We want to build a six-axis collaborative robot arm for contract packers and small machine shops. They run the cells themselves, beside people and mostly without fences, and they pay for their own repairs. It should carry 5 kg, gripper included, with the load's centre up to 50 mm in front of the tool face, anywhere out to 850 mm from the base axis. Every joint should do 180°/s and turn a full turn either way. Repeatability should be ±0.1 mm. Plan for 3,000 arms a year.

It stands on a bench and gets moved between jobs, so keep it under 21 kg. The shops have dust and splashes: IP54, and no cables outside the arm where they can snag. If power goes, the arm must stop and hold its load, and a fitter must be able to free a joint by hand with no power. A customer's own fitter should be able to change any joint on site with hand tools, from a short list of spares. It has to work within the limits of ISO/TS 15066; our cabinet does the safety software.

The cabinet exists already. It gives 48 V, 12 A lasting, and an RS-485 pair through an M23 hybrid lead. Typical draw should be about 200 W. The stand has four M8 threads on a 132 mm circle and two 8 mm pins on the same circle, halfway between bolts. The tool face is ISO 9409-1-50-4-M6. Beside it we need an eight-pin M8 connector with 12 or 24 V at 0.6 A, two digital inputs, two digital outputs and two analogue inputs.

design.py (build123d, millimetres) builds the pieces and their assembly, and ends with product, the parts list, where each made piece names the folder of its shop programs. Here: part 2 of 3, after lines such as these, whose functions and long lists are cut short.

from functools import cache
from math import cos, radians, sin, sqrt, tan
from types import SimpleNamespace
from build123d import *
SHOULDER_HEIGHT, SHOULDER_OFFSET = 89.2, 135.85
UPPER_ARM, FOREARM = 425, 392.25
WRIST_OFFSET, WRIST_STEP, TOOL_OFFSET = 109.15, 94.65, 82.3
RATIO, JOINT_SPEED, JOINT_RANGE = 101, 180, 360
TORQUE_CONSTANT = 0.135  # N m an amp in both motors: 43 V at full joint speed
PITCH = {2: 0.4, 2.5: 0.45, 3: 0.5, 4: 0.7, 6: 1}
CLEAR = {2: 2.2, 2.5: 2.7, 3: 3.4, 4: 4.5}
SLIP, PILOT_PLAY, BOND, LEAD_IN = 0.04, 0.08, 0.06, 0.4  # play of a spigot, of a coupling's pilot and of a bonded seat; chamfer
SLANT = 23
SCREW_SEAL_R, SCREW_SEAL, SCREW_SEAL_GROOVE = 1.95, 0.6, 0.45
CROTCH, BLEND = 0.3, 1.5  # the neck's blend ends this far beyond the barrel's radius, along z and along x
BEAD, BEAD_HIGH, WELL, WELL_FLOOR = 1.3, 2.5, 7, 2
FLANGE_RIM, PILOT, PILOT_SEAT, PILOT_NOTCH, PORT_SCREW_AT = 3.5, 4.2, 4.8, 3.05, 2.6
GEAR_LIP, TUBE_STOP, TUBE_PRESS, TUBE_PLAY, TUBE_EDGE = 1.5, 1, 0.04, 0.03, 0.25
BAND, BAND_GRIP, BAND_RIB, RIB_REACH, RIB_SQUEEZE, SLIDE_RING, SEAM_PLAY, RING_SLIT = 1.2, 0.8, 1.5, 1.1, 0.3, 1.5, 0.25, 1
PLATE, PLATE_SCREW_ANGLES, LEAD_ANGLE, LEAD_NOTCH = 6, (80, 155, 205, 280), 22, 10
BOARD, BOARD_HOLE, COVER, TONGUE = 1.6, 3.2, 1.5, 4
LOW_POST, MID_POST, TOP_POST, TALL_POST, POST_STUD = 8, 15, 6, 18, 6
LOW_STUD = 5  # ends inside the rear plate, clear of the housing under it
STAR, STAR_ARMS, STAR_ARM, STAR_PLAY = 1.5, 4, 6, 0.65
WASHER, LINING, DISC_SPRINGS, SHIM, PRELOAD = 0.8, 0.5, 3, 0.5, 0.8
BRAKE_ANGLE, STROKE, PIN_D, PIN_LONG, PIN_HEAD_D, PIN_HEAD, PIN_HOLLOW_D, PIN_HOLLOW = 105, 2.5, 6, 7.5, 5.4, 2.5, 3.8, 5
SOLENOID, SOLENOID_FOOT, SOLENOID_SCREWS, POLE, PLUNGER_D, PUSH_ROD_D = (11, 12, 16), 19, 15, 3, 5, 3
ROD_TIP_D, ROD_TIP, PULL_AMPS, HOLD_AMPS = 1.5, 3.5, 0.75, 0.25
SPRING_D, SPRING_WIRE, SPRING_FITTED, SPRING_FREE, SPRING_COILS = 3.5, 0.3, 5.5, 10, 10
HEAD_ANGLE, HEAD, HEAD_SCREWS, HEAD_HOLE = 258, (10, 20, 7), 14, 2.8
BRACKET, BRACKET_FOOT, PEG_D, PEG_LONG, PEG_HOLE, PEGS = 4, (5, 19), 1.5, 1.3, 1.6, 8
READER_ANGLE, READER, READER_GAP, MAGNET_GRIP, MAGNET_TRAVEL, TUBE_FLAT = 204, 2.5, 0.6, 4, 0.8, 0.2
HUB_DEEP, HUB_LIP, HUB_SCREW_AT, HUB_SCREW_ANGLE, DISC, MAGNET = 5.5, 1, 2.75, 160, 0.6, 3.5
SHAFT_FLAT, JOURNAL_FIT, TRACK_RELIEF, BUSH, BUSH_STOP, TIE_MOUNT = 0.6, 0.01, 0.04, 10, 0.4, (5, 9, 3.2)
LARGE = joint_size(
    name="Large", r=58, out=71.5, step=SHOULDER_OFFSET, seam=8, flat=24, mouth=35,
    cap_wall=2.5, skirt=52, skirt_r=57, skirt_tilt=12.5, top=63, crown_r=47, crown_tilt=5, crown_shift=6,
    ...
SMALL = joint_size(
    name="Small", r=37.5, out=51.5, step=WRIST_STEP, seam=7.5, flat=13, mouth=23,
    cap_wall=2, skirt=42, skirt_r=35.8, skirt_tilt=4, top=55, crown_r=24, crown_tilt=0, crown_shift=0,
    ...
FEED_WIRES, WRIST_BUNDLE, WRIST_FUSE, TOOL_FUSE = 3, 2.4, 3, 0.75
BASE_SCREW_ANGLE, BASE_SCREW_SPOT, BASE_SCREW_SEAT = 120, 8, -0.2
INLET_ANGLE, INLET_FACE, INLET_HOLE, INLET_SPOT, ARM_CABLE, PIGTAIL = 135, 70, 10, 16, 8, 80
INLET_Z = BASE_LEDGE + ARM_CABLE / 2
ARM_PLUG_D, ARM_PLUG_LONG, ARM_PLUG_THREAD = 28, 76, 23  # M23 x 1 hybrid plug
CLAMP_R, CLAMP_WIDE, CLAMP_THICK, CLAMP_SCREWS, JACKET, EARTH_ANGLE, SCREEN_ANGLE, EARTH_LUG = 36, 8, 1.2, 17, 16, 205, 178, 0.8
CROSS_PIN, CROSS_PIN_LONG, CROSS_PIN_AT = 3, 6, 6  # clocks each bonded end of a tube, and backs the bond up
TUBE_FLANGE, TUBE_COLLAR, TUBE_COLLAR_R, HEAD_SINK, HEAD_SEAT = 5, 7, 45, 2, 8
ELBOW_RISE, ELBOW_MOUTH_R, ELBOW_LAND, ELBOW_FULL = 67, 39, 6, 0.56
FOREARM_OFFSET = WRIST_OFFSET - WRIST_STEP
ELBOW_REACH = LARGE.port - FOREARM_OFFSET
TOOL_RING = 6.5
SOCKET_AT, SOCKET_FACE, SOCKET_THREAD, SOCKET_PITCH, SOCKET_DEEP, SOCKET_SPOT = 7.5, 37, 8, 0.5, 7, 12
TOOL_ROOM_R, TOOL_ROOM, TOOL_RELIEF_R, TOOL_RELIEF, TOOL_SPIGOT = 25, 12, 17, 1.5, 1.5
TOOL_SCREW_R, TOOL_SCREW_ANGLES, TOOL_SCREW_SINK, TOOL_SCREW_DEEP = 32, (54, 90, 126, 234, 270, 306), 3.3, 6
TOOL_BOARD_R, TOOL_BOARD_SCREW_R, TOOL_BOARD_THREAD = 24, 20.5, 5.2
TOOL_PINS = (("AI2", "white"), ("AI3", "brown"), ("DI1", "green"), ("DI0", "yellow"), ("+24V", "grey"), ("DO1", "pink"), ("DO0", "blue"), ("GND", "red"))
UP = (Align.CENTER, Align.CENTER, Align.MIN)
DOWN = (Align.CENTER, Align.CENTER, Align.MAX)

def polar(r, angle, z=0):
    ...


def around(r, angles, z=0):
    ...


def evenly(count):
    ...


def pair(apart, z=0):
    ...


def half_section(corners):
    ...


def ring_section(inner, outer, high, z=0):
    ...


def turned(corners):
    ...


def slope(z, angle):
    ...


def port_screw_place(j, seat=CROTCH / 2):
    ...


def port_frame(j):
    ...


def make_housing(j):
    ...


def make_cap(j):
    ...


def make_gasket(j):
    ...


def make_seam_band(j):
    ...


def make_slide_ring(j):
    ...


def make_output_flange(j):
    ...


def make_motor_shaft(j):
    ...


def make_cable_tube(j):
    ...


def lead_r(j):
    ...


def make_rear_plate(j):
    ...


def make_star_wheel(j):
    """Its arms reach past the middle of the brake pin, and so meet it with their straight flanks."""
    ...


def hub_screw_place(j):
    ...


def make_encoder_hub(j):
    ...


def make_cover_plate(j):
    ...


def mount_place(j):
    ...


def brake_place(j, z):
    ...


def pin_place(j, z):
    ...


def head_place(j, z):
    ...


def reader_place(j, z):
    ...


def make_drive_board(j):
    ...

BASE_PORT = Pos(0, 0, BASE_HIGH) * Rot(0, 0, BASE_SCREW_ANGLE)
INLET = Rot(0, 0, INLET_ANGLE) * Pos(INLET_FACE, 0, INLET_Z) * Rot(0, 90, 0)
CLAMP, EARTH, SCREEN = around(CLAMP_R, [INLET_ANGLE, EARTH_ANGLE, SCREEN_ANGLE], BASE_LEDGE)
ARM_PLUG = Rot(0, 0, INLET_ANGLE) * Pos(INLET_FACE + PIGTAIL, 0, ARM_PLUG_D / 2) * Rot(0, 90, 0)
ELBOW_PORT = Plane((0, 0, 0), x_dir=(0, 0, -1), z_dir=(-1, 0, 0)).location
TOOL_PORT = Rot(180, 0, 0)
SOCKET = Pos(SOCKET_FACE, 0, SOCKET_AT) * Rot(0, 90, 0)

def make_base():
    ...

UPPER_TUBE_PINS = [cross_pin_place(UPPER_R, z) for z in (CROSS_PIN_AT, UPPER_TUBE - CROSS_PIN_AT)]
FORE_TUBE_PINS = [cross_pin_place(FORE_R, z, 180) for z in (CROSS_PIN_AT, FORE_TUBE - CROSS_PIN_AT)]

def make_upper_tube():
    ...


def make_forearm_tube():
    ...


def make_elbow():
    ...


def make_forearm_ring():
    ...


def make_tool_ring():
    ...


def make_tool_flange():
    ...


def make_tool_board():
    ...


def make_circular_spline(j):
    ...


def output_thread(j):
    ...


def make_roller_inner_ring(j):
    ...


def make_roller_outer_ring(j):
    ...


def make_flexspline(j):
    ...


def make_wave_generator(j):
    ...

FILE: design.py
def make_stator(j):
    with BuildPart() as stack:
        revolve(half_section(ring_section(j.gap_r, j.stator_r, j.stack)))
        with PolarLocations(j.gap_r, 18):
            Box(2.4, 1.2, j.stack, align=UP, mode=Mode.SUBTRACT)
    return stack.part


def make_windings(j):
    inner, outer, edge = j.gap_r + 1.3, j.stator_r - j.stator_rim - 0.8, j.winding / 4
    with BuildPart() as coils:
        for z, way in ((0, -1), (j.stack, 1)):
            revolve(half_section([(inner, z), (outer, z), (outer, z + way * j.winding, edge), (inner, z + way * j.winding, edge)]))
    return coils.part


def make_rotor(j):
    r, long = j.gap_r - 0.6, j.stack + 4
    with BuildPart() as rotor:
        revolve(half_section([(j.rotor_r, 0, LEAD_IN), (r, 0), (r, long), (j.rotor_r, long)]))
        if j is LARGE:
            revolve(half_section(ring_section(j.rotor_r + 3, r - 5.5, long, 4)), mode=Mode.SUBTRACT)
        with PolarLocations(r, 20):  # gaps between the magnets
            Box(4, 0.5, long, align=UP, mode=Mode.SUBTRACT)
    return rotor.part


def ball_track(j, play):
    r, middle = j.inner_ring_r + play, j.bearing_wide / 2
    return [(r, middle - 1.5), (r + 0.6, middle - 0.9), (r + 0.6, middle + 0.9), (r, middle + 1.5)]


def make_bearing_inner(j):
    return turned([(j.journal_r, 0, 0.3), (j.inner_ring_r, 0), *ball_track(j, 0), (j.inner_ring_r, j.bearing_wide), (j.journal_r, j.bearing_wide, 0.3)])


def make_bearing_outer(j):
    return turned([(j.inner_ring_r + 0.25, 0), (j.bearing_r, 0, 0.3), (j.bearing_r, j.bearing_wide, 0.3), (j.inner_ring_r + 0.25, j.bearing_wide), *ball_track(j, 0.07)[::-1]])


def make_lip_seal(shaft_r, seat_r, back):
    lip_r, case = shaft_r - 0.1, min(1, back / 3)
    return turned([(lip_r, 0.8), (lip_r + 0.7 * case, 0.4), (lip_r + 1.4 * case, back - case), (seat_r - case, back - case), (seat_r - case, 0), (seat_r + 0.05, 0), (seat_r + 0.05, back, 0.3), (lip_r + 0.7 * case, back)])


def make_shaft_seal(j):
    return make_lip_seal(j.journal_r, j.seal_r, j.seal_wide)


def make_tube_seal(j):
    return make_lip_seal(j.tube_r, j.tube_seal_r, j.tube_seal_wide)


def make_tail_bush(j):
    outer = j.shaft_bore_r + 0.02
    return turned([(j.tube_r, 0, 0.3), (outer, 0, 0.3), (outer, BUSH), (j.tube_r, BUSH)])


def make_grommet(j, bundle):
    r, grip_r = j.tube_r - j.tube_wall + 0.15, bundle / 2 - 0.2
    return turned([(grip_r, -1, LEAD_IN), (r + 1.5, -1, LEAD_IN), (r + 1.5, 0), (r, 0), (r, 4, LEAD_IN), (grip_r, 4)])


def make_wave_washer(inner, outer, thick, high, waves):
    wave = (high - thick) / 2
    rims = [Edge.make_spline([polar(r, a, wave + wave * cos(radians(waves * a))) for a in range(0, 360, 9)], periodic=True) for r in (inner, outer)]
    with BuildPart() as washer:
        extrude(Face.make_surface_from_curves(*rims), amount=thick, dir=(0, 0, 1))
    return washer.part


def make_preload_washer(j):
    return make_wave_washer(j.seal_r - 0.7, j.bearing_r - 0.4, j.wave_thick, PRELOAD, j.waves)


def make_friction_spring(j):
    inner, outer = j.disc_bore / 2, j.disc_d / 2
    under = [(inner, j.dish), (inner + 0.5, j.dish), (outer - 0.5, 0), (outer, 0)]
    return turned(under + [(r, z + j.disc_thick) for r, z in under[::-1]])


def make_friction_lining(j):
    return turned(ring_section(j.lining_bore / 2, j.lining_r, LINING))


def make_spring_shim(j):
    return turned(ring_section(j.end_r + 0.1, j.shim_r, SHIM))


def make_circlip(j):
    wide = 0.6 * j.clip_lug
    with BuildPart() as clip:
        with BuildSketch():
            with Locations((0, 0.2 * wide)):
                Circle(j.groove_r + 0.8 * wide)
            with Locations((0, -j.groove_r - j.clip_lug / 2 + 1)):
                RectangleRounded(10, j.clip_lug + 1, 1.2)
            Circle(j.groove_r, mode=Mode.SUBTRACT)
            Rectangle(3, 2 * j.end_r, align=(Align.CENTER, Align.MAX), mode=Mode.SUBTRACT)
            with Locations(*[(x, 0.6 - j.groove_r - j.clip_lug / 2) for x in (-3.2, 3.2)]):
                Circle(0.85, mode=Mode.SUBTRACT)
        extrude(amount=j.clip_thick)
    return clip.part


def make_solenoid():
    with BuildPart() as frame:
        Box(*SOLENOID, align=UP)
        Box(SOLENOID[0], SOLENOID_FOOT, 3, align=UP)
        Hole(PUSH_ROD_D / 2 + 0.1)
        with Locations((0, 0, POLE)):
            Cylinder(PLUNGER_D / 2 + 0.1, SOLENOID[2], align=UP, mode=Mode.SUBTRACT)
        with Locations(*pair(SOLENOID_SCREWS)):
            Hole(1)
    return frame.part


def make_plunger():
    """Push rod, whose thin tip stands beside the star's arms, with its stop ring; armature; and the button on which a finger frees the brake."""
    r, rod_r, tip_r, neck, tip = PLUNGER_D / 2, PUSH_ROD_D / 2, ROD_TIP_D / 2, SOLENOID[2] + 1, LARGE.pin + PIN_LONG - LARGE.parts
    return turned([(0, tip), (tip_r, tip), (tip_r, tip + ROD_TIP), (rod_r, tip + ROD_TIP), (rod_r, -STROKE - 0.6), (r, -STROKE - 0.6), (r, -STROKE), (rod_r, -STROKE), (rod_r, POLE), (r, POLE),
                   (r, neck), (r + 1, neck), (r + 1, neck + 1.5, LEAD_IN), (0, neck + 1.5)])


def make_encoder_disc(j):
    return turned(ring_section(j.end_r + 1, j.disc_r, DISC))


def make_encoder_head():
    """Its wide holes let it shift 0.4 each way, onto a centring gauge on the encoder hub."""
    with BuildPart() as head:
        Box(*HEAD, align=UP)
        fillet(head.edges().filter_by(Axis.Z), 2)
        with Locations((-HEAD[0] / 2, 0, SMALL.shaft_tail + DISC / 2 - SMALL.parts - BRACKET)):  # the disc runs in this fork
            Box(8, HEAD[1], 2, mode=Mode.SUBTRACT)
        with Locations(*pair(HEAD_SCREWS)):
            Hole(HEAD_HOLE / 2)
    return head.part


def magnet_screw_place(j):
    return Pos(j.tube_r - TUBE_FLAT + 3, 0, MAGNET / 2) * Rot(0, 90, 0)


def make_magnet_ring(j):
    """It slides on the cable tube to set the reader's gap, and comes off with its set screw. Its lip keeps the wires off the tube's edge."""
    lip_r, collar_r, lip = j.tube_r - j.tube_wall, j.tube_r + 1.5, MAGNET_GRIP + MAGNET_TRAVEL
    top = lip + 0.8
    with BuildPart() as ring:
        revolve(half_section([(j.tube_r, 0, 0.3), (j.magnet_r, 0), (j.magnet_r, MAGNET), (collar_r, MAGNET), (collar_r, top), (lip_r, top, LEAD_IN), (lip_r, lip, 0.2), (j.tube_r, lip)]))
        with Locations(magnet_screw_place(j)):
            Hole(1, 6)
    return ring.part


def make_angle_reader(j):
    """A ring with two opposed sensors: their mean does not change when plate or magnet ring is off centre."""
    with BuildPart() as reader:
        revolve(half_section(ring_section(j.cover_hole_r, j.reader_r, READER, -READER)))
        with Locations(*pair(j.reader_screws)):
            Hole(1)
    return reader.part


def make_arm_plug():
    """Moulded body on a screening shell, coupling nut, three power pins and the two of the data pair."""
    r, bore_r, floor, nut = ARM_PLUG_D / 2, ARM_PLUG_THREAD / 2, ARM_PLUG_LONG - 12, ARM_PLUG_LONG - 22
    with BuildPart() as plug:
        revolve(half_section([(0, 0), (6, 0), (r - 2, 20), (r - 2, nut), (r, nut, 1), (r, ARM_PLUG_LONG, 1), (bore_r, ARM_PLUG_LONG, LEAD_IN), (bore_r, floor), (0, floor)]))
        with Locations(*around(5.5, (110, 180, 250), floor)):
            Cylinder(1, 9, align=UP)
        with Locations(*around(5.5, (-15, 15), floor)):
            Cylinder(0.5, 7, align=UP)
    return plug.part


def make_cable_sleeve():
    r, grip_r = INLET_HOLE / 2 + 0.15, ARM_CABLE / 2 - 0.1
    return turned([(grip_r, -10), (r, -10, LEAD_IN), (r, 0), (6.5, 0), (6.5, 2.5, LEAD_IN), (5.7, 2.5), (4.7, 20), (grip_r, 20)])


def make_cable_clamp():
    r, middle = ARM_CABLE / 2 - 0.2, ARM_CABLE / 2
    with BuildPart() as clamp:
        with BuildSketch(Plane.YZ):
            Rectangle(CLAMP_SCREWS + 7, CLAMP_THICK, align=(Align.CENTER, Align.MIN))
            SlotCenterToCenter(2 * middle, 2 * (r + CLAMP_THICK), rotation=90)
            SlotCenterToCenter(2 * middle, 2 * r, rotation=90, mode=Mode.SUBTRACT)
        extrude(amount=CLAMP_WIDE / 2, both=True)
        split(bisect_by=Plane.XY)
        with Locations(*pair(CLAMP_SCREWS)):
            Hole(CLEAR[3] / 2)
    return clamp.part


def make_connector(thread, deep, flange, nose, pins):
    """A circular panel connector that screws into a wall: shank, flange, threaded nose and pins."""
    r = thread / 2
    with BuildPart() as shell:
        revolve(half_section([(0, 1.5 - deep), (r, 1.5 - deep, LEAD_IN), (r, 0), (flange / 2, 0), (flange / 2, 2, LEAD_IN), (r, 2), (r, nose, LEAD_IN), (r - 1, nose), (r - 1, 3), (0, 3)]))
        with Locations((0, 0, 3), *[polar(r / 2.1, a, 3) for a in evenly(pins - 1)]):
            Cylinder(thread / 24, nose - 4, align=UP)
    return shell.part


def make_tie_mount():
    long, wide, high = TIE_MOUNT
    with BuildPart() as mount:
        Box(long, 3, high, align=UP)
        Box(long - 2, 3, high - 1, align=UP, mode=Mode.SUBTRACT)
        Box(long, wide, 0.8, align=UP)
    return mount.part


def make_standoff(long, stud=POST_STUD):
    with BuildPart() as post:
        with BuildSketch():
            RegularPolygon(2.75, 6, major_radius=False, rotation=30)
        extrude(amount=long)
        Cylinder(1.5, stud, align=DOWN)
        with Locations((0, 0, long)):
            Hole(1.5, 5.4)
    return post.part


def make_cross_pin():
    return turned([(0, 0), (CROSS_PIN / 2, 0, 0.3), (CROSS_PIN / 2, CROSS_PIN_LONG, 0.3), (0, CROSS_PIN_LONG)])


def make_cap_screw():
    with BuildPart() as screw:
        add(make_screw("ISO7045", 3, 6))
        revolve(half_section(ring_section(1.5, 2 * SCREW_SEAL_R - 1.5, SCREW_SEAL_GROOVE)), mode=Mode.SUBTRACT)
    return screw.part


def make_encoder_screw():
    washer = 0.3
    with BuildPart() as screw:
        Cylinder(2.5, washer, align=UP)
        with Locations((0, 0, washer)):
            add(make_screw("ISO4762", 2, 10 + washer))
    return screw.part


def make_cap_screw_seal():
    with BuildPart() as ring:
        with Locations((0, 0, SCREW_SEAL_GROOVE / 2)):
            Torus(SCREW_SEAL_R, SCREW_SEAL / 2)
    return ring.part


def make_screw(kind, d, long):
    """Cap, cheese head, button head, pan head and set screws, and hexagon screws with a captive washer."""
    with BuildPart() as screw:
        revolve(half_section([(0, -long), (d / 2, -long, 0.1 * d), (d / 2, 0), (0, 0)]))
        top, key = 0, d / 2
        if kind in ("ISO4762", "ISO14580"):
            r, top, key = 0.75 * d + 0.5, d if kind == "ISO4762" else 0.8 * d, d / 2 + 1
            revolve(half_section([(0, 0), (r, 0), (r, top, 0.1 * d), (0, top)]))
        elif kind == "ISO7045":
            top = 0.8 * d
            revolve(half_section([(0, 0), (d, 0), (d, top, 0.4 * d), (0, top)]))
        elif kind == "ISO7380":
            r, top, key = 0.95 * d, 0.55 * d, d / 2 + 0.5
            with BuildSketch(Plane.XZ):
                with BuildLine():
                    Polyline((0.45 * d, top), (0, top), (0, 0), (r, 0), (r, 0.1 * d))
                    RadiusArc((r, 0.1 * d), (0.45 * d, top), -1.2 * d)
                make_face()
            revolve()
        elif kind == "hexagon":
            Cylinder(d, 0.5, align=UP)
            with BuildSketch(Plane.XY.offset(0.5)):
                RegularPolygon(0.75 * d + 0.5, 6, major_radius=False, rotation=30)
            extrude(amount=0.7 * d)
            return screw.part
        with BuildSketch(Plane.XY.offset(top)):
            RegularPolygon(key / 2, 6, major_radius=False)
        extrude(amount=-0.4 * d, mode=Mode.SUBTRACT)
    return screw.part


# ---------------------------------------------------------------- where everything stands

ELBOW_Z = SHOULDER_HEIGHT + UPPER_ARM
WRIST_Z = ELBOW_Z + FOREARM
TOOL_Z = WRIST_Z + WRIST_STEP


def joint(name, size, at, port, cap, housing_link, output_link):
    frame = Plane(at, x_dir=port, z_dir=cap).location
    return SimpleNamespace(name=name, size=size, at=at, cap=cap, frame=frame, port=frame * port_frame(size), housing=housing_link, output=output_link)


JOINTS = J1, J2, J3, J4, J5, J6 = (
    joint("base", LARGE, (0, 0, SHOULDER_HEIGHT), (-1, 0, 0), (0, 0, 1), "shoulder link", "base link"),
    joint("shoulder", LARGE, (-SHOULDER_OFFSET, 0, SHOULDER_HEIGHT), (0, 0, 1), (-1, 0, 0), "upper arm", "shoulder link"),
    joint("elbow", LARGE, (-SHOULDER_OFFSET, 0, ELBOW_Z), (0, 0, -1), (-1, 0, 0), "upper arm", "forearm"),
    joint("wrist 1", SMALL, (-FOREARM_OFFSET, 0, WRIST_Z), (0, 0, -1), (1, 0, 0), "forearm", "wrist 1 link"),
    joint("wrist 2", SMALL, (-WRIST_OFFSET, 0, WRIST_Z), (1, 0, 0), (0, 0, -1), "wrist 1 link", "wrist 2 link"),
    joint("wrist 3", SMALL, (-WRIST_OFFSET, 0, TOOL_Z), (0, 0, -1), (1, 0, 0), "wrist 2 link", "tool link"))
ELBOW = Pos(-LARGE.port, 0, ELBOW_Z)
TOOL = Plane((-WRIST_OFFSET - SMALL.out, 0, TOOL_Z), x_dir=(0, 0, 1), z_dir=(-1, 0, 0)).location
TOOL_FLANGE = TOOL * Pos(0, 0, TOOL_RING)
TOOL_BOARD = TOOL_FLANGE * Pos(0, 0, TOOL_ROOM) * TOOL_PORT
J1.flange, J2.flange, J3.flange, J4.flange, J5.flange, J6.flange = BASE_PORT, J1.port, ELBOW * ELBOW_PORT, J5.port, J6.port, TOOL * TOOL_PORT
FOREARM_SEAM = SimpleNamespace(name="forearm seam", size=SMALL, flange=J4.port)
UPPER_TUBE_AT, FORE_TUBE_AT = J2.port * Pos(0, 0, TUBE_COLLAR), ELBOW * Pos(ELBOW_REACH, 0, ELBOW_RISE)
CROSS_PINS = [*[UPPER_TUBE_AT * p for p in UPPER_TUBE_PINS], *[FORE_TUBE_AT * p for p in FORE_TUBE_PINS]]


def seam_places(seam):
    """What a keyhole coupling has: screws, slide ring and band."""
    j, seat = seam.size, {J1.name: BASE_SCREW_SEAT, J3.name: 0, J6.name: 0}.get(seam.name, CROTCH / 2)
    places = {"coupling screw": around(j.coupling_r, j.coupling_angles, FLANGE_RIM), "port screw": [port_screw_place(j, seat)],
              "slide ring": [Pos(0, 0, FLANGE_RIM + BAND_RIB)], "seam band": [Pos()]}
    return {f"{j.name} {piece}": [seam.flange * p for p in found] for piece, found in places.items()}


def joint_places(module):
    """What a joint module has, by piece."""
    j = module.size
    at = lambda *levels: [Pos(0, 0, z) for z in levels]
    hub, under = Pos(0, 0, j.shaft_tail - HUB_DEEP) * Rot(0, 0, HUB_SCREW_ANGLE), Rot(180, 0, 0)
    magnet = Pos(0, 0, j.magnet) * Rot(0, 0, HUB_SCREW_ANGLE)
    keyed = lambda *levels: [place * Rot(0, 0, HUB_SCREW_ANGLE) for place in at(*levels)]
    on_output = {
        "output flange": at(0), "elbow grommet" if module is J3 else "grommet": at(0), "circular spline": at(j.flange), "output bearing inner ring": at(j.flange),
        "output screw": [p * under for p in around(j.output_r, evenly(j.outputs))]}
    sized = {
        "housing": at(0), "cap": at(0), "cap gasket": [slope(j.mouth, SLANT).location],
        "output bearing outer ring": at(j.gear), "flexspline": at(j.gear), "wave generator": keyed(j.generator),
        "gear screw": [p * under for p in around(j.gear_screw_r, evenly(j.gear_screws), j.seat - j.gear_ring)],
        "shaft seal": at(j.seat), "bearing inner ring": at(j.front, j.rear), "bearing outer ring": at(j.front, j.rear), "preload washer": at(j.rear + j.bearing_wide),
        "stator": at(j.stator), "windings": at(j.stator), "rotor": at(j.rotor), "motor shaft": keyed(j.shaft_nose), "tube seal": at(j.shaft_nose), "tail bush": at(j.shaft_tail - BUSH),
        "circlip": at(j.generator - j.clip_thick, j.clip), "rear plate": at(j.sleeve), "plate screw": around(j.plate_screw_r, PLATE_SCREW_ANGLES, j.deck),
        "friction washer": keyed(j.clutch, j.spring - WASHER), "friction lining": at(j.star - LINING, j.star + STAR), "star wheel": around(0, [BRAKE_ANGLE + 180 / STAR_ARMS], j.star),
        "friction spring": [Pos(0, 0, j.spring + (k + k % 2) * j.disc_high) * Rot(180 * (k % 2), 0, 0) for k in range(DISC_SPRINGS)],
        "cable tube": keyed(TUBE_STOP - j.out), "spring shim": at(j.clip - SHIM), "encoder head": [head_place(j, j.parts + BRACKET)], "angle reader": [reader_place(j, j.cover)],
        "drive board": at(j.board), "encoder hub": [hub], "encoder disc": at(j.shaft_tail), "magnet ring": [magnet], "cover plate": at(j.cover)}
    shared = {
        "Board standoff": around(j.post_r, j.posts, j.deck), "Cover standoff": around(j.post_r, j.posts, j.parts),
        "Cap standoff": around(j.post_r, [a for a in j.posts if j.posts[a] == TOP_POST], j.cover + COVER),
        "Tall cap standoff": around(j.post_r, [a for a in j.posts if j.posts[a] == TALL_POST], j.cover + COVER),
        **{piece: [Pos(polar(j.post_r, a, j.cover + COVER + post + WELL_FLOOR)) for a, post in j.posts.items()] for piece in ("Cap screw", "Cap screw O-ring")},
        **{piece: [brake_place(j, j.parts)] for piece in ("Brake solenoid", "Solenoid plunger")}, "Brake pin": [pin_place(j, j.pin)], "Brake spring": [pin_place(j, j.pin_floor)],
        "Solenoid screw": [brake_place(j, j.board) * p * under for p in pair(SOLENOID_SCREWS)],
        "Hub set screw": [hub * hub_screw_place(j)], "Encoder bracket": [head_place(j, j.parts)], "Bracket screw": [head_place(j, j.board) * under],
        "Encoder screw": [head_place(j, j.parts + BRACKET + HEAD[2]) * p for p in pair(HEAD_SCREWS)],
        "Magnet set screw": [magnet * magnet_screw_place(j)], "Tie mount": [mount_place(j)],
        "Reader screw": [reader_place(j, j.cover + COVER) * p for p in pair(j.reader_screws)]}
    return {**{f"{j.name} {piece}": [module.flange * p for p in found] for piece, found in on_output.items()},
            **{f"{j.name} {piece}": [module.frame * p for p in found] for piece, found in sized.items()},
            **{piece: [module.frame * p for p in found] for piece, found in shared.items()}, **seam_places(module)}


PLACES = {module.name: joint_places(module) for module in JOINTS}
PLACES[FOREARM_SEAM.name] = seam_places(FOREARM_SEAM)
for module in (J2, J3):
    PLACES[f"{module.name} tube end"] = {
        "Tube flange": [module.port], "Large port screw": [module.port * port_screw_place(LARGE)],
        "Tube screw": [module.port * p for p in around(LARGE.coupling_r, LARGE.coupling_angles, TUBE_FLANGE - HEAD_SINK)]}


def placed(piece, shape):
    return [place * shape for station in PLACES.values() for place in station.get(piece, [])]


def copies(station, *pieces):
    """Names of the copies of these pieces at one joint or seam; "Large" or "Small" is left off."""
    names = []
    for short in pieces:
        for piece in (short, f"Large {short}", f"Small {short}"):
            owners = [name for name, found in PLACES.items() for _ in found.get(piece, [])]
            names += [f"{piece}-{k}" for k, owner in enumerate(owners, 1) if owner == station]
    return names


def one(module, piece):
    return copies(module.name, piece)[0]


# ---------------------------------------------------------------- pieces, bodies, joins and order

CAST, BAR, PAINT, ANODISED = "aluminium A356", "aluminium 6061-T6", "#8b8e93 paint", "#93959b anodised aluminium"


def made(name, material, finish, **more):
    return {name: {"folder": name.lower().replace(" ", "_"), "material": material, "finish": finish, **more}}


def bought(name, material, finish, grams, **more):
    return {"bought": name, "material": material, "finish": finish, "grams": grams, **more}


def thread(d, start, long, male=False, pitch=None):
    x, y, z = start
    return {"male": male, "d": d, "pitch": pitch or PITCH[d], "from": [x, y, z], "to": [x, y, z + long]}

def joint_pieces(j):
    by_size = lambda large, small: large if j is LARGE else small
    end, n = f"{2 * j.end_r:g}", j.name
    gear = f"strain wave reducer, hollow hat type {j.gear_size}-100 with sealed crossed roller bearing, {by_size(157, 28)} N m repeated peak, {by_size(284, 54)} momentary"
    motor = f"frameless torque motor {2 * j.stator_r:g} x {j.stack}, bore {2 * j.rotor_r}, 48 V, {j.torque} N m, {2.5 * j.torque:.1f} peak, {TORQUE_CONSTANT} N m/A, 3400 rpm unloaded"
    disc = f"disc {2 * j.disc_r}, {by_size(1000, 500)} lines"
    optical, magnetic = f"optical encoder {disc}", f"magnet ring {2 * j.magnet_r} of an absolute encoder, on a set-screw hub"
    return {
        **made(f"{n} housing", CAST, PAINT), **made(f"{n} cap", "ABS", by_size("#7672ea plastic", "#aaa6ee plastic")),
        **made(f"{n} cap gasket", "foam", "black foam"), **made(f"{n} seam band", "rubber NBR", "black rubber"),
        **made(f"{n} slide ring", "PTFE", "light grey plastic", flexible=True), **made(f"{n} output flange", "aluminium 7075-T6", "#c4c6ca anodised aluminium"),
        **made(f"{n} motor shaft", "alloy steel 42CrMo4", "bright steel"), **made(f"{n} cable tube", "stainless steel 420", "stainless steel"),
        **made(f"{n} rear plate", BAR, "aluminium"), **made(f"{n} star wheel", "spring steel", "blackened steel"), **made(f"{n} encoder hub", BAR, "aluminium"),
        **made(f"{n} cover plate", "aluminium 5052-H32", "aluminium"), **made(f"{n} drive board", "FR4", "green"), **made(f"{n} friction washer", "spring steel", "blackened steel"),
        f"{n} circular spline": bought(gear, "ductile iron", "grey steel", by_size(160, 42)),
        f"{n} output bearing inner ring": bought(gear, "bearing steel", "bright steel", by_size(410, 130), threads=[thread(j.screw, polar(j.output_r, a, j.spline_wide), output_thread(j)) for a in evenly(j.outputs)]),
        f"{n} output bearing outer ring": bought(gear, "bearing steel", "bright steel", by_size(480, 125)),
        f"{n} flexspline": bought(gear, "alloy steel", "grey steel", by_size(100, 38)),
        f"{n} wave generator": bought(gear, "bearing steel", "bright steel", by_size(160, 30)),
        f"{n} stator": bought(motor, "laminated silicon steel", "steel", by_size(197, 52)),
        f"{n} windings": bought(motor, "copper, potted", "copper", by_size(135, 31)),
        f"{n} rotor": bought(motor, "steel hub with neodymium magnets", "nickel", by_size(205, 55)),
        f"{n} bearing inner ring": {"bought": f"BEARING {j.bearing}"}, f"{n} bearing outer ring": {"bought": f"BEARING {j.bearing}"},
        f"{n} shaft seal": bought(f"rotary shaft seal {2 * j.journal_r:g} x {2 * j.seal_r:g} x {j.seal_wide}, nbr", "rubber", "black rubber", by_size(2.3, 1.1)),
        f"{n} tube seal": bought(f"rotary shaft seal {2 * j.tube_r:g} x {2 * j.tube_seal_r:g} x {j.tube_seal_wide}, nbr", "rubber", "black rubber", by_size(0.9, 0.2)),
        f"{n} tail bush": bought(f"wrapped plain bush, steel with PTFE lining, {2 * j.tube_r:g} x {2 * j.shaft_bore_r:g} x {BUSH}", "steel, PTFE lined", "tin", by_size(3, 1.8)),
        f"{n} grommet": bought(f"split cable grommet {j.bundle} x {2 * (j.tube_r - j.tube_wall):g}", "rubber", "black rubber", by_size(0.6, 0.2)),
        f"{n} preload washer": bought(f"wave spring washer for bearing {j.bearing}, free height 1.4, {j.wave_newtons} N", "spring steel", "bright steel", by_size(0.9, 0.3), flexible=True),
        f"{n} friction spring": bought(f"disc spring {j.disc_d} x {j.disc_bore} x {j.disc_thick}, free height {j.disc_free}, {j.disc_newtons} N", "spring steel", "bright steel", by_size(2.1, 0.7), flexible=True),
        f"{n} friction lining": bought(f"friction ring for torque limiters {j.lining_bore:g} x {2 * j.lining_r:g} x {LINING}, dry, friction 0.35 to 0.45", "phenolic friction material", "brown plastic", by_size(0.5, 0.15)),
        f"{n} spring shim": bought(f"shim ring DIN 988 {end} x {2 * j.shim_r} x {SHIM}", "spring steel", "bright steel", by_size(1.3, 0.6)),
        f"{n} circlip": bought(f"shaft circlip DIN 471 {end} x {j.clip_thick}", "spring steel", "blackened spring steel", by_size(1.5, 0.65)),
        f"{n} encoder disc": bought(optical, "PET", "black plastic", by_size(0.7, 0.4)),
        f"{n} encoder head": bought(f"optical incremental encoder read head for {disc}, 3.3 V, 20 mA", "PBT", "#5a4034 plastic", 2),
        f"{n} angle reader": bought(f"magnetic absolute encoder reader for ring {2 * j.magnet_r}, two opposed sensors, 18 bit, SSI, 3.3 V, 50 mA", "PBT with brass inserts", "black plastic", by_size(3, 2),
                                    threads=[thread(2, p.position, -READER) for p in pair(j.reader_screws)]),
        f"{n} magnet ring": bought(magnetic, "ferrite on steel", "dark grey steel", by_size(11, 6.5), threads=[{**thread(2, (j.magnet_r, 0, MAGNET / 2), 0), "to": [j.tube_r, 0, MAGNET / 2]}]),
        f"{n} coupling screw": bought(f"hexagon screw with captive washer M{j.screw}x{j.coupling_screw}, 10.9", "steel", "zinc steel", by_size(2.1, 1), threads=[thread(j.screw, (0, 0, 0), -j.coupling_screw, True)]),
        f"{n} gear screw": {"bought": f"ISO4762 M{j.screw}x{j.gear_screw}"}, f"{n} output screw": {"bought": f"ISO4762 M{j.screw}x{j.output_screw}"},
        f"{n} plate screw": {"bought": f"ISO7380 M{j.screw}x{j.plate_screw}"},
        f"{n} port screw": bought(f"hexalobular cheese head screw M3x{j.port_screw}, ISO 14580, A2", "stainless steel", "stainless steel", by_size(1.1, 0.9), threads=[thread(3, (0, 0, 0), -j.port_screw, True)])}


def standoff(long, stud=POST_STUD):
    return bought(f"male-female hexagon standoff M3 x {long} + {stud}, 5.5 across flats, brass", "brass", "nickel", round(0.35 + 0.18 * long, 1),
                  threads=[thread(3, (0, 0, 0), -stud, True), thread(3, (0, 0, long), -5.4)])


SOLENOID_NAME = f"push solenoid 6 V, 3 W, 12 ohms, frame 16 x 12 x 11, stroke {STROKE}, 0.8 N at its start with 0.5 A, 1.5 N held with 0.2 A"
SEALING_SCREW = "pan head sealing screw M3x6 with a captive nbr O-ring"
PIECES = {
    **made("Base flange", BAR, ANODISED), **made("Upper tube", BAR, ANODISED), **made("Tube flange", BAR, ANODISED), **made("Elbow bend", CAST, PAINT),
    **made("Forearm tube", BAR, ANODISED), **made("Forearm ring", BAR, ANODISED), **made("Tool ring", BAR, ANODISED), **made("Tool flange", BAR, ANODISED),
    **made("Tool board", "FR4", "green"), **made("Brake pin", "case-hardening steel 16MnCr5", "blackened steel"), **made("Brake spring", "spring steel", "steel"),
    **made("Encoder bracket", "zinc", "zinc"), **joint_pieces(LARGE), **joint_pieces(SMALL),
    "Brake solenoid": bought(SOLENOID_NAME, "steel frame, copper coil", "#2f5fb0 plastic", 10, threads=[thread(2, p.position, 3) for p in pair(SOLENOID_SCREWS)]),
    "Solenoid plunger": bought(SOLENOID_NAME, "nickel-plated steel", "steel", 3),
    "Encoder screw": bought("socket cap screw with captive washer M2x10", "steel", "blackened steel", 0.4, threads=[thread(2, (0, 0, 0), -10, True)]),
    "Arm connector": bought("hybrid cable plug M23, screened, straight, 2 power pins and earth of 28 A, 1 data pair", "TPU on a zinc shell, brass nut", "black plastic", 110),
    "Cable sleeve": bought(f"bend relief grommet for {ARM_CABLE} cable, hole {INLET_HOLE}", "rubber", "black rubber", 1.5),
    "Cable clamp": bought(f"two-hole saddle clamp for {ARM_CABLE} cable", "steel", "zinc steel", 2.5),
    "Large elbow grommet": bought(f"split cable grommet {WRIST_BUNDLE} x {2 * (LARGE.tube_r - LARGE.tube_wall):g}", "rubber", "black rubber", 0.6),
    "Clamp screw": {"bought": "ISO7380 M3x5"}, "Earth screw": {"bought": "ISO7045 M3x4"}, "Cross pin": {"bought": f"ISO2338 {CROSS_PIN}x{CROSS_PIN_LONG}", "finish": "stainless steel"},
    "Tool connector": bought("circular connector M8 A, 8 pins, panel, screw-in, 30 V, 1.5 A", "brass, nickel plated", "nickel", 4, threads=[thread(SOCKET_THREAD, (0, 0, 0), 1.5 - SOCKET_DEEP, True, SOCKET_PITCH)]),
    "Tie mount": bought("adhesive cable tie mount 9 x 5, for ties to 2.5", "PA6", "white plastic", 0.1),
    "Board standoff": standoff(LOW_POST, LOW_STUD), "Cover standoff": standoff(MID_POST), "Cap standoff": standoff(TOP_POST), "Tall cap standoff": standoff(TALL_POST),
    "Cap screw": bought(SEALING_SCREW, "stainless steel", "stainless steel", 0.7, threads=[thread(3, (0, 0, 0), -6, True)]),
    "Cap screw O-ring": bought(SEALING_SCREW, "rubber", "black rubber", 0.01),
    "Magnet set screw": {"bought": "ISO4026 M2x3"}, "Solenoid screw": {"bought": "ISO7045 M2x4"}, "Reader screw": {"bought": "ISO7045 M2x4"},
    "Bracket screw": {"bought": "ISO7045 M2x5"}, "Hub set screw": {"bought": "ISO4026 M3x3"}, "Tube screw": {"bought": "ISO4762 M4x12", "finish": "zinc steel"},
    "Tool screw": {"bought": "ISO4762 M3x8"}, "Tool board screw": {"bought": "ISO7380 M2.5x6"}}

ON_OUTPUT = ("output flange", "grommet", "elbow grommet", "cable tube", "circular spline", "output bearing inner ring", "output screw", "magnet ring", "Magnet set screw", "coupling screw", "slide ring", "seam band", "port screw")
ON_ROTOR = ("motor shaft", "rotor", "wave generator", "bearing inner ring", "tube seal", "tail bush", "circlip", "friction washer", "friction lining", "friction spring", "spring shim",
            "encoder hub", "encoder disc", "Hub set screw")
BASE_SCREWS = ["Clamp screw-1", "Clamp screw-2", "Earth screw-1", "Earth screw-2"]


def bodies():
    links = {"base link": ["Base flange-1", "Arm connector-1", "Cable sleeve-1", "Cable clamp-1", *BASE_SCREWS], "shoulder link": [],
             "upper arm": ["Upper tube-1", "Cross pin-1", "Cross pin-2", *[name for end in ("shoulder tube end", "elbow tube end") for name in copies(end, *PLACES[end])]],
             "forearm": ["Elbow bend-1", "Forearm tube-1", "Forearm ring-1", "Cross pin-3", "Cross pin-4", *copies(FOREARM_SEAM.name, *ON_OUTPUT)], "wrist 1 link": [], "wrist 2 link": [],
             "tool link": ["Tool ring-1", "Tool flange-1", "Tool board-1", "Tool connector-1", *TOOL_SCREWS, *TOOL_BOARD_SCREWS]}
    for m in JOINTS:
        moving = copies(m.name, *ON_OUTPUT, *ON_ROTOR, "Solenoid plunger", "Brake pin", "star wheel")
        links[m.housing] += [name for name in copies(m.name, *PLACES[m.name]) if name not in moving]
        links[m.output] += copies(m.name, *ON_OUTPUT)
        links[f"{m.name} rotor"] = copies(m.name, *ON_ROTOR)
        links[f"{m.name} star wheel"] = copies(m.name, "star wheel")
        links[f"{m.name} plunger"] = copies(m.name, "Solenoid plunger")
        links[f"{m.name} brake pin"] = copies(m.name, "Brake pin")
    return links


def spot(frame, *point):
    return [round(v, 3) for v in (frame * Pos(*point)).position]


def way(frame, *direction):
    return [round(v, 4) for v in (frame * Pos(*direction)).position - frame.position]


def joint_joins(m):
    """Retaining compound takes the play out of the wave generator; flat and circlip back it up."""
    joins = [("stator", "housing", "glue"), ("rotor", "motor shaft", "glue"), ("shaft seal", "housing", "press"), ("tail bush", "motor shaft", "press"),
             ("tube seal", "motor shaft", "press"), ("wave generator", "motor shaft", "glue"), ("elbow grommet", "cable tube", "press"),
             ("cable tube", "output flange", "press"), ("grommet", "cable tube", "press"), ("cap gasket", "housing", "glue"), ("encoder disc", "encoder hub", "glue"),
             ("bearing inner ring", "motor shaft", "press"), ("circlip", "motor shaft", "snap"), ("Tie mount", "rear plate", "glue")]
    linings = [[*both, "glue"] for both in zip(copies(m.name, "friction lining"), copies(m.name, "friction washer"))]
    return linings + [[copy, one(m, b), how] for a, b, how in joins for copy in copies(m.name, a)]


def tube_joins():
    ends = (("Upper tube-1", "Tube flange-1"), ("Upper tube-1", "Tube flange-2"), ("Forearm tube-1", "Elbow bend-1"), ("Forearm tube-1", "Forearm ring-1"))
    return [join for k, (tube, spigot) in enumerate(ends, 1) for join in ([tube, spigot, "glue"], [f"Cross pin-{k}", spigot, "press"])]


def axis_of(m):
    """The range is the controller's, with no stop. Past about 165 degrees of the elbow the wrist meets upper arm and base, so programs keep out of there."""
    on, moves = (m.output, m.housing) if m in (J1, J2) else (m.housing, m.output)
    return {"name": m.name, "type": "hinge", "on": on, "moves": moves, "at": m.at, "axis": way(m.frame, 0, 0, 1 if m in (J1, J2, J3) else -1), "range": [-JOINT_RANGE, JOINT_RANGE]}


def inner_joints(m):
    """Drawn with power on and the pin pushed down. Let go, it rises between the star's arms. The star slips at 150 to 193 N m of a large joint, 20 to 26 of a small one:
    1.5 times the load and more, and with the gear's own losses still under its momentary peak. Three disc springs in series keep the force as the linings wear."""
    pin = m.frame * brake_place(m.size, m.size.parts)
    return [{"name": f"{m.name} motor", "type": "hinge", "on": m.housing, "moves": f"{m.name} rotor", "at": m.at, "axis": axis_of(m)["axis"]},
            {"name": f"{m.name} slip clutch", "type": "hinge", "on": f"{m.name} rotor", "moves": f"{m.name} star wheel", "at": m.at, "axis": m.cap, "holds_by": [copies(m.name, "friction lining")[1], one(m, "star wheel")]},
            {"name": f"{m.name} brake", "type": "slide", "on": m.housing, "moves": f"{m.name} plunger", "at": spot(pin, 0, 0, 0), "axis": m.cap, "range": [0, STROKE]},
            {"name": f"{m.name} pin", "type": "slide", "on": m.housing, "moves": f"{m.name} brake pin", "at": spot(pin, 0, 0, 0), "axis": m.cap, "range": [0, STROKE]}]


def brake_spring(m):
    floor = m.frame * pin_place(m.size, m.size.pin_floor)
    return {"copy": one(m, "Brake spring"), "from": [m.housing, spot(floor, 0, 0, 0)], "to": [f"{m.name} brake pin", spot(floor, 0, 0, SPRING_FITTED)]}


def step(names, direction=None, travel=130):
    return {"put": names, "from": direction, "travel": travel} if direction else {"put": names}


def joint_steps(m, port_seam):
    """A joint module is built and tested on the bench; the screws of the seam at its port stand ready in it."""
    j, rear, front = m.size, way(m.frame, 0, 0, 1), way(m.frame, 0, 0, -1)
    put = lambda direction, *pieces: step(copies(m.name, *pieces), direction)
    nth = lambda k, direction, *pieces: step([copies(m.name, piece)[k] for piece in pieces], direction)
    group = lambda name, direction, *steps: [{"group": f"{m.name} {name}", "steps": list(steps)}, step([f"@{m.name} {name}"], direction)]
    # The split grommet goes round the wires and into the tube when the joint is wired; it is listed with its tube
    # The wave generator is sold loose and turned into the flexspline on its own; it is listed with its unit
    # The spring shim is picked, in steps of 0.1, to bring the disc springs to their drawn height; the slip torque is measured before the board goes on
    # The encoder head is pushed onto a centring gauge on the hub while its screws are tightened
    # The magnet ring is drawn up against a plastic feeler under the fitted reader, and only then set-screwed
    aside, key = way(m.frame, *polar(5, HEAD_ANGLE)), way(m.frame, *polar(1, HUB_SCREW_ANGLE))
    return {"group": f"{m.name} joint", "steps": [
        put(None, "housing"), put(rear, "stator", "windings"),
        *group("shaft", rear, put(None, "motor shaft"), put(rear, "tail bush"), put(front, "tube seal"), put(rear, "rotor"),
               nth(0, front, "bearing inner ring", "bearing outer ring"), nth(1, rear, "bearing inner ring", "bearing outer ring")),
        put(rear, "preload washer"), put(rear, "rear plate"), put(rear, "plate screw"), put(way(m.frame, 1, 0, 0), "Tie mount"), put(front, "shaft seal"),
        put(front, "flexspline", "output bearing outer ring", "output bearing inner ring", "circular spline", "wave generator"), put(front, "gear screw"), nth(0, front, "circlip"),
        *group("output", front, put(None, "output flange"), put(rear, "cable tube"), put(front, "grommet", "elbow grommet")), put(front, "output screw"),
        nth(0, rear, "friction washer"), nth(0, rear, "friction lining"), put(rear, "star wheel"), nth(1, rear, "friction lining"), nth(1, rear, "friction washer"),
        *[nth(k, rear, "friction spring") for k in range(DISC_SPRINGS)], put(rear, "spring shim"), nth(1, rear, "circlip"), put(rear, "Brake spring"), put(rear, "Brake pin"), put(rear, "Board standoff"),
        *group("board", rear, put(None, "Brake solenoid", "Solenoid plunger"), put(front, "drive board"), put(front, "Solenoid screw"), put(rear, "Encoder bracket"), put(front, "Bracket screw")),
        put(rear, "Cover standoff"), put(rear, "encoder hub"), step(copies(m.name, "Hub set screw"), key, 60), put(rear, "encoder disc"),
        {"put": copies(m.name, "encoder head"), "path": [aside, way(m.frame, 0, 0, 60)]}, put(rear, "Encoder screw"), put(rear, "magnet ring"),
        *group("cover", rear, put(None, "cover plate"), put(front, "angle reader"), put(rear, "Reader screw")), put(rear, "Cap standoff", "Tall cap standoff"),
        step(copies(m.name, "Magnet set screw"), key, 60), *([coupling_screws(port_seam)] if port_seam else [])]}


def coupling_screws(seam):
    return step(copies(seam.name, "coupling screw"), way(seam.flange, 0, 0, 1), 30)


def couple(group, seam, side):
    """Heads through the keyholes, twist home, tighten through the gap; then port screw, slide ring and band. side: 1 if the group has the keyholes, -1 if the screws."""
    out = way(seam.flange, 0, 0, side)
    # The screws stand a turn loose until the flange is twisted home; they are listed at their last depth
    return [{**step([f"@{group}"], out, 150), "turn": {"at": spot(seam.flange, 0, 0, 0), "axis": out, "angle": -seam.size.twist}},
            *[step([screw], way(seam.flange, 1, 0, 0), 30) for screw in copies(seam.name, "port screw")],
            {"put": copies(seam.name, "slide ring"), "in_place": "opened"}, {"put": copies(seam.name, "seam band"), "in_place": "wound"}]


def bolt_tube(m):
    end = f"{m.name} tube end"
    screws = [{"put": [screw], "path": [way(m.port, 0, 0, 30), way(m.port, *polar(40, a))]} for screw, a in zip(copies(end, "Tube screw"), LARGE.coupling_angles)]
    return [*screws, step(copies(end, "port screw"), way(m.port, 1, 0, 0), 30)]


def cross_pins(*numbers):
    return [step([f"Cross pin-{k}"], way(CROSS_PINS[k - 1], 0, 0, 1), 15) for k in numbers]


TOOL_SCREWS = [f"Tool screw-{k + 1}" for k in range(len(TOOL_SCREW_ANGLES))]
TOOL_BOARD_SCREWS = ["Tool board screw-1", "Tool board screw-2"]
ABOVE, BEHIND_TOOL = [0, 0, 1], way(TOOL, 0, 0, -1)
# Screws and standoffs are set with thread locker; the coupling screws, and those through the ABS caps, with a dry nylon patch; the cross pins go in while the tubes' bonds are wet
# The faces of all couplings, the gear units and the tool flange are bedded in non-setting flange sealant
ORDER = [
    step(["Base flange-1"]), step(["Cable sleeve-1"], way(INLET, 0, 0, 1), 30), step(["Arm connector-1"], way(INLET, 0, 0, 1), 30),
    step(["Cable clamp-1"], ABOVE, 30), step(BASE_SCREWS, ABOVE, 30), coupling_screws(J1),
    joint_steps(J1, J2), *couple("base joint", J1, 1), joint_steps(J2, None), *couple("shoulder joint", J2, 1),
    {"group": "upper tube", "steps": [step(["Tube flange-1"]), step(["Upper tube-1"], ABOVE, 40), step(["Tube flange-2"], ABOVE, 40), *cross_pins(1, 2)]},
    step(["@upper tube"], ABOVE, 40), *bolt_tube(J2), joint_steps(J3, None), step(["@elbow joint"], ABOVE, 40), *bolt_tube(J3),
    {"group": "forearm tube", "steps": [step(["Elbow bend-1"]), step(["Forearm tube-1"], ABOVE, 40), step(["Forearm ring-1"], ABOVE, 40), *cross_pins(3, 4), coupling_screws(J3)]},
    *couple("forearm tube", J3, -1), joint_steps(J4, FOREARM_SEAM), *couple("wrist 1 joint", FOREARM_SEAM, -1),
    joint_steps(J5, J4), *couple("wrist 2 joint", J4, -1), joint_steps(J6, J5), *couple("wrist 3 joint", J5, -1),
    {"group": "tool", "steps": [step(["Tool flange-1"]), step(["Tool connector-1"], ABOVE, 30), step(["Tool board-1"], BEHIND_TOOL, 30), step(TOOL_BOARD_SCREWS, BEHIND_TOOL, 30),
                                step(["Tool ring-1"], BEHIND_TOOL, 30), step(TOOL_SCREWS, BEHIND_TOOL, 30), coupling_screws(J6)]},
    *couple("tool", J6, -1),
    *[step(copies(m.name, *pieces), m.cap, 70) for m in JOINTS for pieces in (["cap gasket"], ["cap"], ["Cap screw", "Cap screw O-ring"])]]


# ---------------------------------------------------------------- wiring
# Rails: 48 V from the control cabinet, 12 A lasting and 30 A for a second, through the arm's fixed cable, looped from drive board to drive board and on to the tool board.
#   At rated torque and full speed a large joint draws 8.7 A of it (13.1 at peak torque), a small one 1 A.
#   Each drive board steps it down to 12 V, 1 A (gate drivers, brake), and that to 3.3 V, 0.6 A (controller, bus, encoders).
#   The tool board has one converter for its own 3.3 V, and a second for the tool's 12 or 24 V, 0.6 A, which limits at 1.25 A and which the controller sets, switches and watches.
# Each joint: motor on J5 (three half bridges; large joints 9.8 A, 14.7 peak, on a 16 A plug; small joints 1.2 A, 2.9 peak, on a 3 A plug),
#   brake solenoid on J6 (low-side switch with a shunt: 0.75 A for 0.1 s, then 0.25 A, warm or cold), output encoder on J7, motor encoder on J8; power on J1 and J2, the RS-485 bus on J3 and J4.
# Slow fuses: 12 A at J1 of a large board for three AWG22 and three Nano-Fit contacts (6 A each) a pole as far as the elbow; 3 A at the elbow's J9 for AWG22 and XH (3 A) to the wrist;
#   2.5 A at J1 of a small board for AWG26; 0.75 A on the tool board for its GH plug (1 A).
# J1 and J2 have one pin-out, 48 V and ground on the same pins, with only the fuse between them. Every board has an SM712 surge array on the bus at its plug.
# The bus pair is twisted from plug to plug, laid up with the power wires where they run together, and ends in 120 ohms on the tool board. Inside the arm the metal links screen it;
#   outside, the arm's cable and the cabinet's 6 m hybrid lead (2.5 mm2 and a screened pair) do, from the base through the plug's shell to the cabinet.
# The stop button is on the cabinet's pendant (stop category 1). The motors brake the arm, and each board lets its pin rise once its motor stands.
#   After 0.6 s, whatever the boards do, a safety relay cuts the 48 V and lays the cabinet's brake resistor (2 ohms), which also takes the braking energy in use, across the arm's side.
#   Each board starts at 18 V and runs down to 17 V: it rides out any sag, and if the supply fails a drive brakes its motor on what that feeds back.
#   Under 17 V its 12 V shuts off without the controller: the bridges stop and the spring sets the pin.
# A controller in reset holds neither bridges nor brake, and a watchdog resets one that hangs.

def plug(m, ref, **more):
    return {"board": one(m, "drive board"), "ref": ref, **more}


def through_shaft(m, after, *lead):
    """Ends, holds and runs from a drive board down the cable tube, which passes bare contacts only, to the grommet in the output flange."""
    j, (power, bus, tie, grommet) = m.size, (f"{m.name} {part}" for part in ("power", "bus", "tie", "grommet"))
    outlet, plus = ("J9", "+48V_WRIST") if m is J3 else ("J1", "+48V_SHAFT")
    arch = lambda ref: spot(m.frame, j.plugs[ref][0] / 2, j.plugs[ref][1] / 2, j.top - 8)
    return SimpleNamespace(
        ends={end: plug(m, ref, after=after, fitted_in_place=True, keyed="marked red on the shaft side") for end, ref in ((power, outlet), (bus, "J3"))}, last=grommet, lead=lead, plus=plus,
        holds={tie: {"tie": one(m, "cover plate"), "at": spot(m.frame, 0, 0, j.cover + 2 * COVER + TONGUE / 2), "along": m.cap, "after": after},
               grommet: {"by": copies(m.name, "grommet", "elbow grommet")[0], "at": spot(m.flange, 0, 0, 1.5), "along": m.cap, "after": after}},
        runs=[[power, j.free[outlet], arch(outlet), tie], {"via": [bus, j.free["J3"], arch("J3"), tie], "cover": "twisted"}, {"via": [tie, j.free["tube"], grommet], "cover": "twisted"}])


def through_port(m, *lead, **more):
    """The same from a drive board to the tie mount behind the side port; it is tied through the open port, before the joint is coupled."""
    j, (power, bus, mount) = m.size, (f"{m.name} {part}" for part in ("power", "bus", "mount"))
    arch, after = lambda ref, high: spot(m.frame, j.plate_flat, j.plugs[ref][1], j.parts + high), bench(m)
    return SimpleNamespace(
        ends={power: plug(m, "J2", after=after, **more), bus: plug(m, "J4", after=after, **more)}, last=mount, lead=lead, plus="+48V",
        holds={mount: {"tie": one(m, "Tie mount"), "at": spot(m.frame * mount_place(j), 0, 0, TIE_MOUNT[2] + j.bundle / 2), "along": m.cap, "after": after}},
        runs=[[power, j.free["J2"], arch("J2", j.arch), mount], {"via": [bus, j.free["J4"], arch("J4", 15), mount], "cover": "twisted"}])


def port_loop(m):
    """Slack behind the side port, so that two joints can be held apart while they are wired or changed."""
    j = m.size
    return [spot(m.frame, j.plate_flat + 6, y * j.r, z * j.r) for y, z in ((0.15, 0.05), (0.4, 0.03), (0.4, -0.17), (0, -0.19), (-0.2, -0.07))]


def bench(m):
    return one(m, "Magnet set screw")


def lone_end(name, plus, end, *lead):
    return SimpleNamespace(ends={name: end}, holds={}, runs=[], last=name, lead=lead, plus=plus)


def conductors(plus, size, amps, abreast):
    return [(plus, size, "red", amps / abreast)] * abreast + [("GND", size, "black", amps / abreast)] * abreast + [("BUS_A", "AWG26", "white", 0.05), ("BUS_B", "AWG26", "black", 0.05)]


def link(name, after, size, amps, first, free, second, abreast=1):
    """48 V and the bus from one board or connector to the next, in fine-stranded wire that bears a full turn each way; heavy current takes several wires abreast."""
    kinds = conductors(">".join(dict.fromkeys((first.plus, second.plus))), size, amps, abreast)
    pins = lambda ends: [f"{end}.{pin + 1}" for end, count in zip(ends, (2 * abreast, 2) if len(ends) > 1 else [len(kinds)]) for pin in range(count)]
    between = {"via": [first.last, free, *first.lead, *second.lead, second.last], "cover": "twisted"}
    return {"name": name, "after": after, "ends": {**first.ends, **second.ends}, "holds": {**first.holds, **second.holds}, "runs": [*first.runs, between, *second.runs],
            "wires": [[net, a, b, f"{gauge} PTFE flex {colour}", load] for (net, gauge, colour, load), a, b in zip(kinds, pins(first.ends), pins(second.ends))]}


def base_link():
    """The arm's fixed cable: from its plug through sleeve and clamp into the base, where its cores go on. The earth core and the screen end on the base."""
    inward, at_r = way(INLET, 0, 0, -1), lambda r: spot(INLET, 0, 0, r - INLET_FACE)
    jacket_end = lone_end("jacket", "+48V_SHAFT", {"by": "strip", "at": at_r(CLAMP_R - JACKET), "along": inward}, *[polar(r, INLET_ANGLE - a, INLET_Z) for r, a in BASE_LOOP])
    harness = link("Base link", "Earth screw-1", "AWG22", LARGE.fuse, jacket_end, 100, through_shaft(J1, bench(J1)), FEED_WIRES)
    cores = [*conductors(jacket_end.plus, "AWG22", LARGE.fuse, FEED_WIRES), ("PE", "AWG16", "green-yellow", 0), ("SCREEN", "AWG22", "grey", 0)]
    contact = {jacket_end.plus: "1", "GND": "2", "PE": "PE", "BUS_A": "A", "BUS_B": "B", "SCREEN": "shell"}
    harness["ends"]["inlet"] = {"on": "Arm connector-1", "by": "mould", "at": spot(ARM_PLUG, 0, 0, 0), "out": inward}
    for end, screw, place in (("earth", "Earth screw-1", EARTH), ("screen", "Earth screw-2", SCREEN)):
        harness["ends"][end] = {"on": screw, "by": "ring M3", "at": spot(place, 0, 0, 0), "out": way(place, -1, 0, 0), "row": ABOVE}
    harness["holds"]["sleeve"] = {"by": "Cable sleeve-1", "at": at_r(INLET_FACE), "along": inward}
    harness["holds"]["clamp"] = {"by": "Cable clamp-1", "at": at_r(CLAMP_R), "along": inward}
    harness["runs"] += [["inlet", PIGTAIL + 0.5, "sleeve", INLET_FACE - CLAMP_R, "clamp", JACKET, "jacket"], ["jacket", 35, "earth"], ["jacket", 27, "screen"]]
    harness["wires"] += [["PE", f"jacket.{len(cores) - 1}", "earth.1", "AWG16 PTFE flex green-yellow"], ["SCREEN", f"jacket.{len(cores)}", "screen.1", "AWG22 PTFE flex grey"]]
    return {**harness, "cables": [{"kind": "6x0.34 + 2x0.14 + 1x1.35 screened robot cable with a twisted pair and a drain wire, PTFE cores", "d": ARM_CABLE, "from": "inlet", "to": "jacket",
                                   "cores": [[net, contact[net], str(core), f"{colour} {gauge}", amps] for core, (net, gauge, colour, amps) in enumerate(cores, 1)]}]}


def joint_leads(m):
    """Motor, solenoid and both encoders come with their leads."""
    j, side = m.size, 1 if m.size.brake_plug > BRAKE_ANGLE else -1

    def leads(name, piece, place, out, row, pitch, ref, wires, *lead):
        unit = {"on": one(m, piece), "by": "lead", "at": spot(m.frame * place, 0, 0, 0), "out": way(m.frame * place, *out), "row": way(m.frame * place, *row), "pitch": pitch}
        return {"name": f"{m.name} {name}", "after": one(m, piece) if lead else bench(m), "ends": {"unit": unit, "plug": plug(m, ref, after=bench(m))},
                "runs": [["unit", j.free[ref], *lead, "plug"]], "wires": [[net, f"unit.{pin}", f"plug.{pin}", kind, amps] for pin, (net, kind, amps) in enumerate(wires, 1)]}

    sensor = lambda *nets: [(net, f"AWG30 {colour}", 0.05) for net, colour in zip(("+3V3", "GND", *nets), ("red", "black", "yellow", "white"))]
    phases = [(net, f"{j.phase_wire} silicone {colour}", j.amps) for net, colour in zip("UVW", ("yellow", "green", "blue"))]
    coil, y = [("+12V", "AWG28 red", HOLD_AMPS), ("BRAKE", "AWG28 blue", HOLD_AMPS)], j.plugs["J5"][1]
    return [
        leads("motor leads", "windings", around(lead_r(j), [LEAD_ANGLE], j.rear - 1)[0], (0.7, 0, 0.7), (0, 1, 0), 2.5, "J5", phases,
              spot(m.frame, j.plate_flat + 3, 0.7 * y, j.board), spot(m.frame, j.plate_flat, y, j.parts + j.motor_arch)),
        leads("brake leads", "Brake solenoid", brake_place(j, j.parts + 12) * Pos(0, side * SOLENOID[1] / 2), (0, side, 0), (1, 0, 0), 2, "J6", coil),
        leads("output encoder leads", "angle reader", reader_place(j, j.cover - READER / 2) * Pos(j.reader_r, 0), (1, 0, 0), (0, 1, 0), 1, "J7", sensor("SSI_CLK", "SSI_DATA")),
        leads("motor encoder leads", "encoder head", head_place(j, j.parts + BRACKET + HEAD[2]) * Pos(2, 0), (0, 0, 1), (0, 1, 0), 1, "J8", sensor("ENC_A", "ENC_B"))]


TOOL_SOCKET = TOOL_FLANGE * SOCKET * Pos(0, 0, 1.5 - SOCKET_DEEP)
BASE_LOOP = ((14, 30), (22, 75), (28, 110), (25, 150), (12, 170))
SERVICE_LOOP = [spot(TOOL_BOARD, x, y, z) for x, y, z in ((-7, 7, 9.5), (-3, 16, 9), (6, 14, 8), (4, 5, 7))]
HARNESSES = [
    base_link(),
    link("Shoulder link", bench(J1), "AWG22", LARGE.fuse, through_port(J1, *port_loop(J1)[::-1]), 84, through_shaft(J2, bench(J2)), FEED_WIRES),
    link("Upper arm link", bench(J2), "AWG22", LARGE.fuse, through_port(J2, spot(J2.port, 0, 0, 20)), 400, through_port(J3, spot(J3.port, 0, 0, 20)), FEED_WIRES),
    # Threaded, gripped and tied in the elbow joint on the bench. Its tail is drawn through bend and tube as these go on, and stands far enough out of the forearm to wire wrist 1 beside it.
    link("Forearm link", bench(J3), "AWG22", WRIST_FUSE, through_shaft(J3, bench(J3), spot(ELBOW, 0.7 * ELBOW_REACH, 0, 20), spot(ELBOW, ELBOW_REACH, 0, ELBOW_RISE)),
         480, through_port(J4, spot(J4.port, 0, 0, 20), fitted_in_place=True)),
    link("Wrist 1 link", bench(J5), "AWG26", SMALL.fuse, through_shaft(J4, bench(J5)), 62, through_port(J5, *port_loop(J5))),
    link("Wrist 2 link", bench(J6), "AWG26", 1.5, through_shaft(J5, bench(J6)), 62, through_port(J6, *port_loop(J6))),
    link("Tool link", "@wrist 3 joint", "AWG26", 0.4, through_shaft(J6, "@wrist 3 joint"), 65, lone_end("tool", "+48V_IN", {"board": "Tool board-1", "ref": "J1"}, *SERVICE_LOOP)),
    {"name": "Tool connector leads", "after": "Tool board screw-2", "runs": [["socket", 17, "plug"]],
     "ends": {"socket": {"on": "Tool connector-1", "by": "lead", "at": spot(TOOL_SOCKET, 0, 0, 0), "out": way(TOOL_SOCKET, 0, 0, -1),
                         "pins": {str(pin): spot(TOOL_SOCKET, *polar(1.8, a)) for pin, a in enumerate(evenly(len(TOOL_PINS)), 1)}},
              "plug": {"board": "Tool board-1", "ref": "J2", "fitted_in_place": True}},
     "wires": [[net, f"socket.{pin}", f"plug.{pin}", f"AWG28 {colour}", 0.01 if net[1] == "I" else 0.6] for pin, (net, colour) in enumerate(TOOL_PINS, 1)]},
    *[leads for m in JOINTS for leads in joint_leads(m)]]

if __name__ == "__main__":
    tool_screw, tool_board_screw = make_screw("ISO4762", 3, 8), make_screw("ISO7380", 2.5, 6)
    clamp_screw, earth_screw, cross_pin = make_screw("ISO7380", 3, 5), make_screw("ISO7045", 3, 4), make_cross_pin()
    assembly = Compound(children=[
        Location() * make_base(),  # Base flange-1
        ARM_PLUG * make_arm_plug(),  # Arm connector-1
        INLET * make_cable_sleeve(),  # Cable sleeve-1
        CLAMP * make_cable_clamp(),  # Cable clamp-1
        *[CLAMP * place * clamp_screw for place in pair(CLAMP_SCREWS, CLAMP_THICK)],  # Clamp screw
        *[place * Pos(0, 0, EARTH_LUG) * earth_screw for place in (EARTH, SCREEN)],  # Earth screw
        *[place * Pos(0, 0, -CROSS_PIN_LONG) * cross_pin for place in CROSS_PINS],  # Cross pin
        UPPER_TUBE_AT * make_upper_tube(),  # Upper tube-1
        ELBOW * make_elbow(),  # Elbow bend-1
        FORE_TUBE_AT * make_forearm_tube(),  # Forearm tube-1
        J4.port * make_forearm_ring(),  # Forearm ring-1
        TOOL * make_tool_ring(),  # Tool ring-1
        TOOL_FLANGE * make_tool_flange(),  # Tool flange-1
        TOOL_BOARD * make_tool_board(),  # Tool board-1
        TOOL_FLANGE * SOCKET * make_connector(SOCKET_THREAD, SOCKET_DEEP, 9.5, 8, 8),  # Tool connector-1
        *[TOOL * TOOL_PORT * place * tool_screw for place in around(TOOL_SCREW_R, TOOL_SCREW_ANGLES, -TOOL_SCREW_SINK)],  # Tool screw
        *[TOOL_BOARD * place * tool_board_screw for place in pair(2 * TOOL_BOARD_SCREW_R, BOARD)],  # Tool board screw
        *placed("Large housing", make_housing(LARGE)),  # Large housing
        *placed("Large cap", make_cap(LARGE)),  # Large cap
        *placed("Large cap gasket", make_gasket(LARGE)),  # Large cap gasket
        *placed("Large seam band", make_seam_band(LARGE)),  # Large seam band
        *placed("Large slide ring", make_slide_ring(LARGE)),  # Large slide ring
        *placed("Large output flange", make_output_flange(LARGE)),  # Large output flange
        *placed("Large motor shaft", make_motor_shaft(LARGE)),  # Large motor shaft
        *placed("Large cable tube", make_cable_tube(LARGE)),  # Large cable tube
        *placed("Large rear plate", make_rear_plate(LARGE)),  # Large rear plate
        *placed("Large star wheel", make_star_wheel(LARGE)),  # Large star wheel
        *placed("Large encoder hub", make_encoder_hub(LARGE)),  # Large encoder hub
        *placed("Large cover plate", make_cover_plate(LARGE)),  # Large cover plate
        *placed("Large drive board", make_drive_board(LARGE)),  # Large drive board
        *placed("Large circular spline", make_circular_spline(LARGE)),  # Large circular spline
        *placed("Large output bearing inner ring", make_roller_inner_ring(LARGE)),  # Large output bearing inner ring
        *placed("Large output bearing outer ring", make_roller_outer_ring(LARGE)),  # Large output bearing outer ring
        *placed("Large flexspline", make_flexspline(LARGE)),  # Large flexspline
        *placed("Large wave generator", make_wave_generator(LARGE)),  # Large wave generator
        *placed("Large stator", make_stator(LARGE)),  # Large stator
        *placed("Large windings", make_windings(LARGE)),  # Large windings
        *placed("Large rotor", make_rotor(LARGE)),  # Large rotor
        *placed("Large bearing inner ring", make_bearing_inner(LARGE)),  # Large bearing inner ring
        *placed("Large bearing outer ring", make_bearing_outer(LARGE)),  # Large bearing outer ring
        *placed("Large shaft seal", make_shaft_seal(LARGE)),  # Large shaft seal
        *placed("Large tail bush", make_tail_bush(LARGE)),  # Large tail bush
        *placed("Large tube seal", make_tube_seal(LARGE)),  # Large tube seal
        *placed("Large grommet", make_grommet(LARGE, LARGE.bundle)),  # Large grommet
        *placed("Large elbow grommet", make_grommet(LARGE, WRIST_BUNDLE)),  # Large elbow grommet
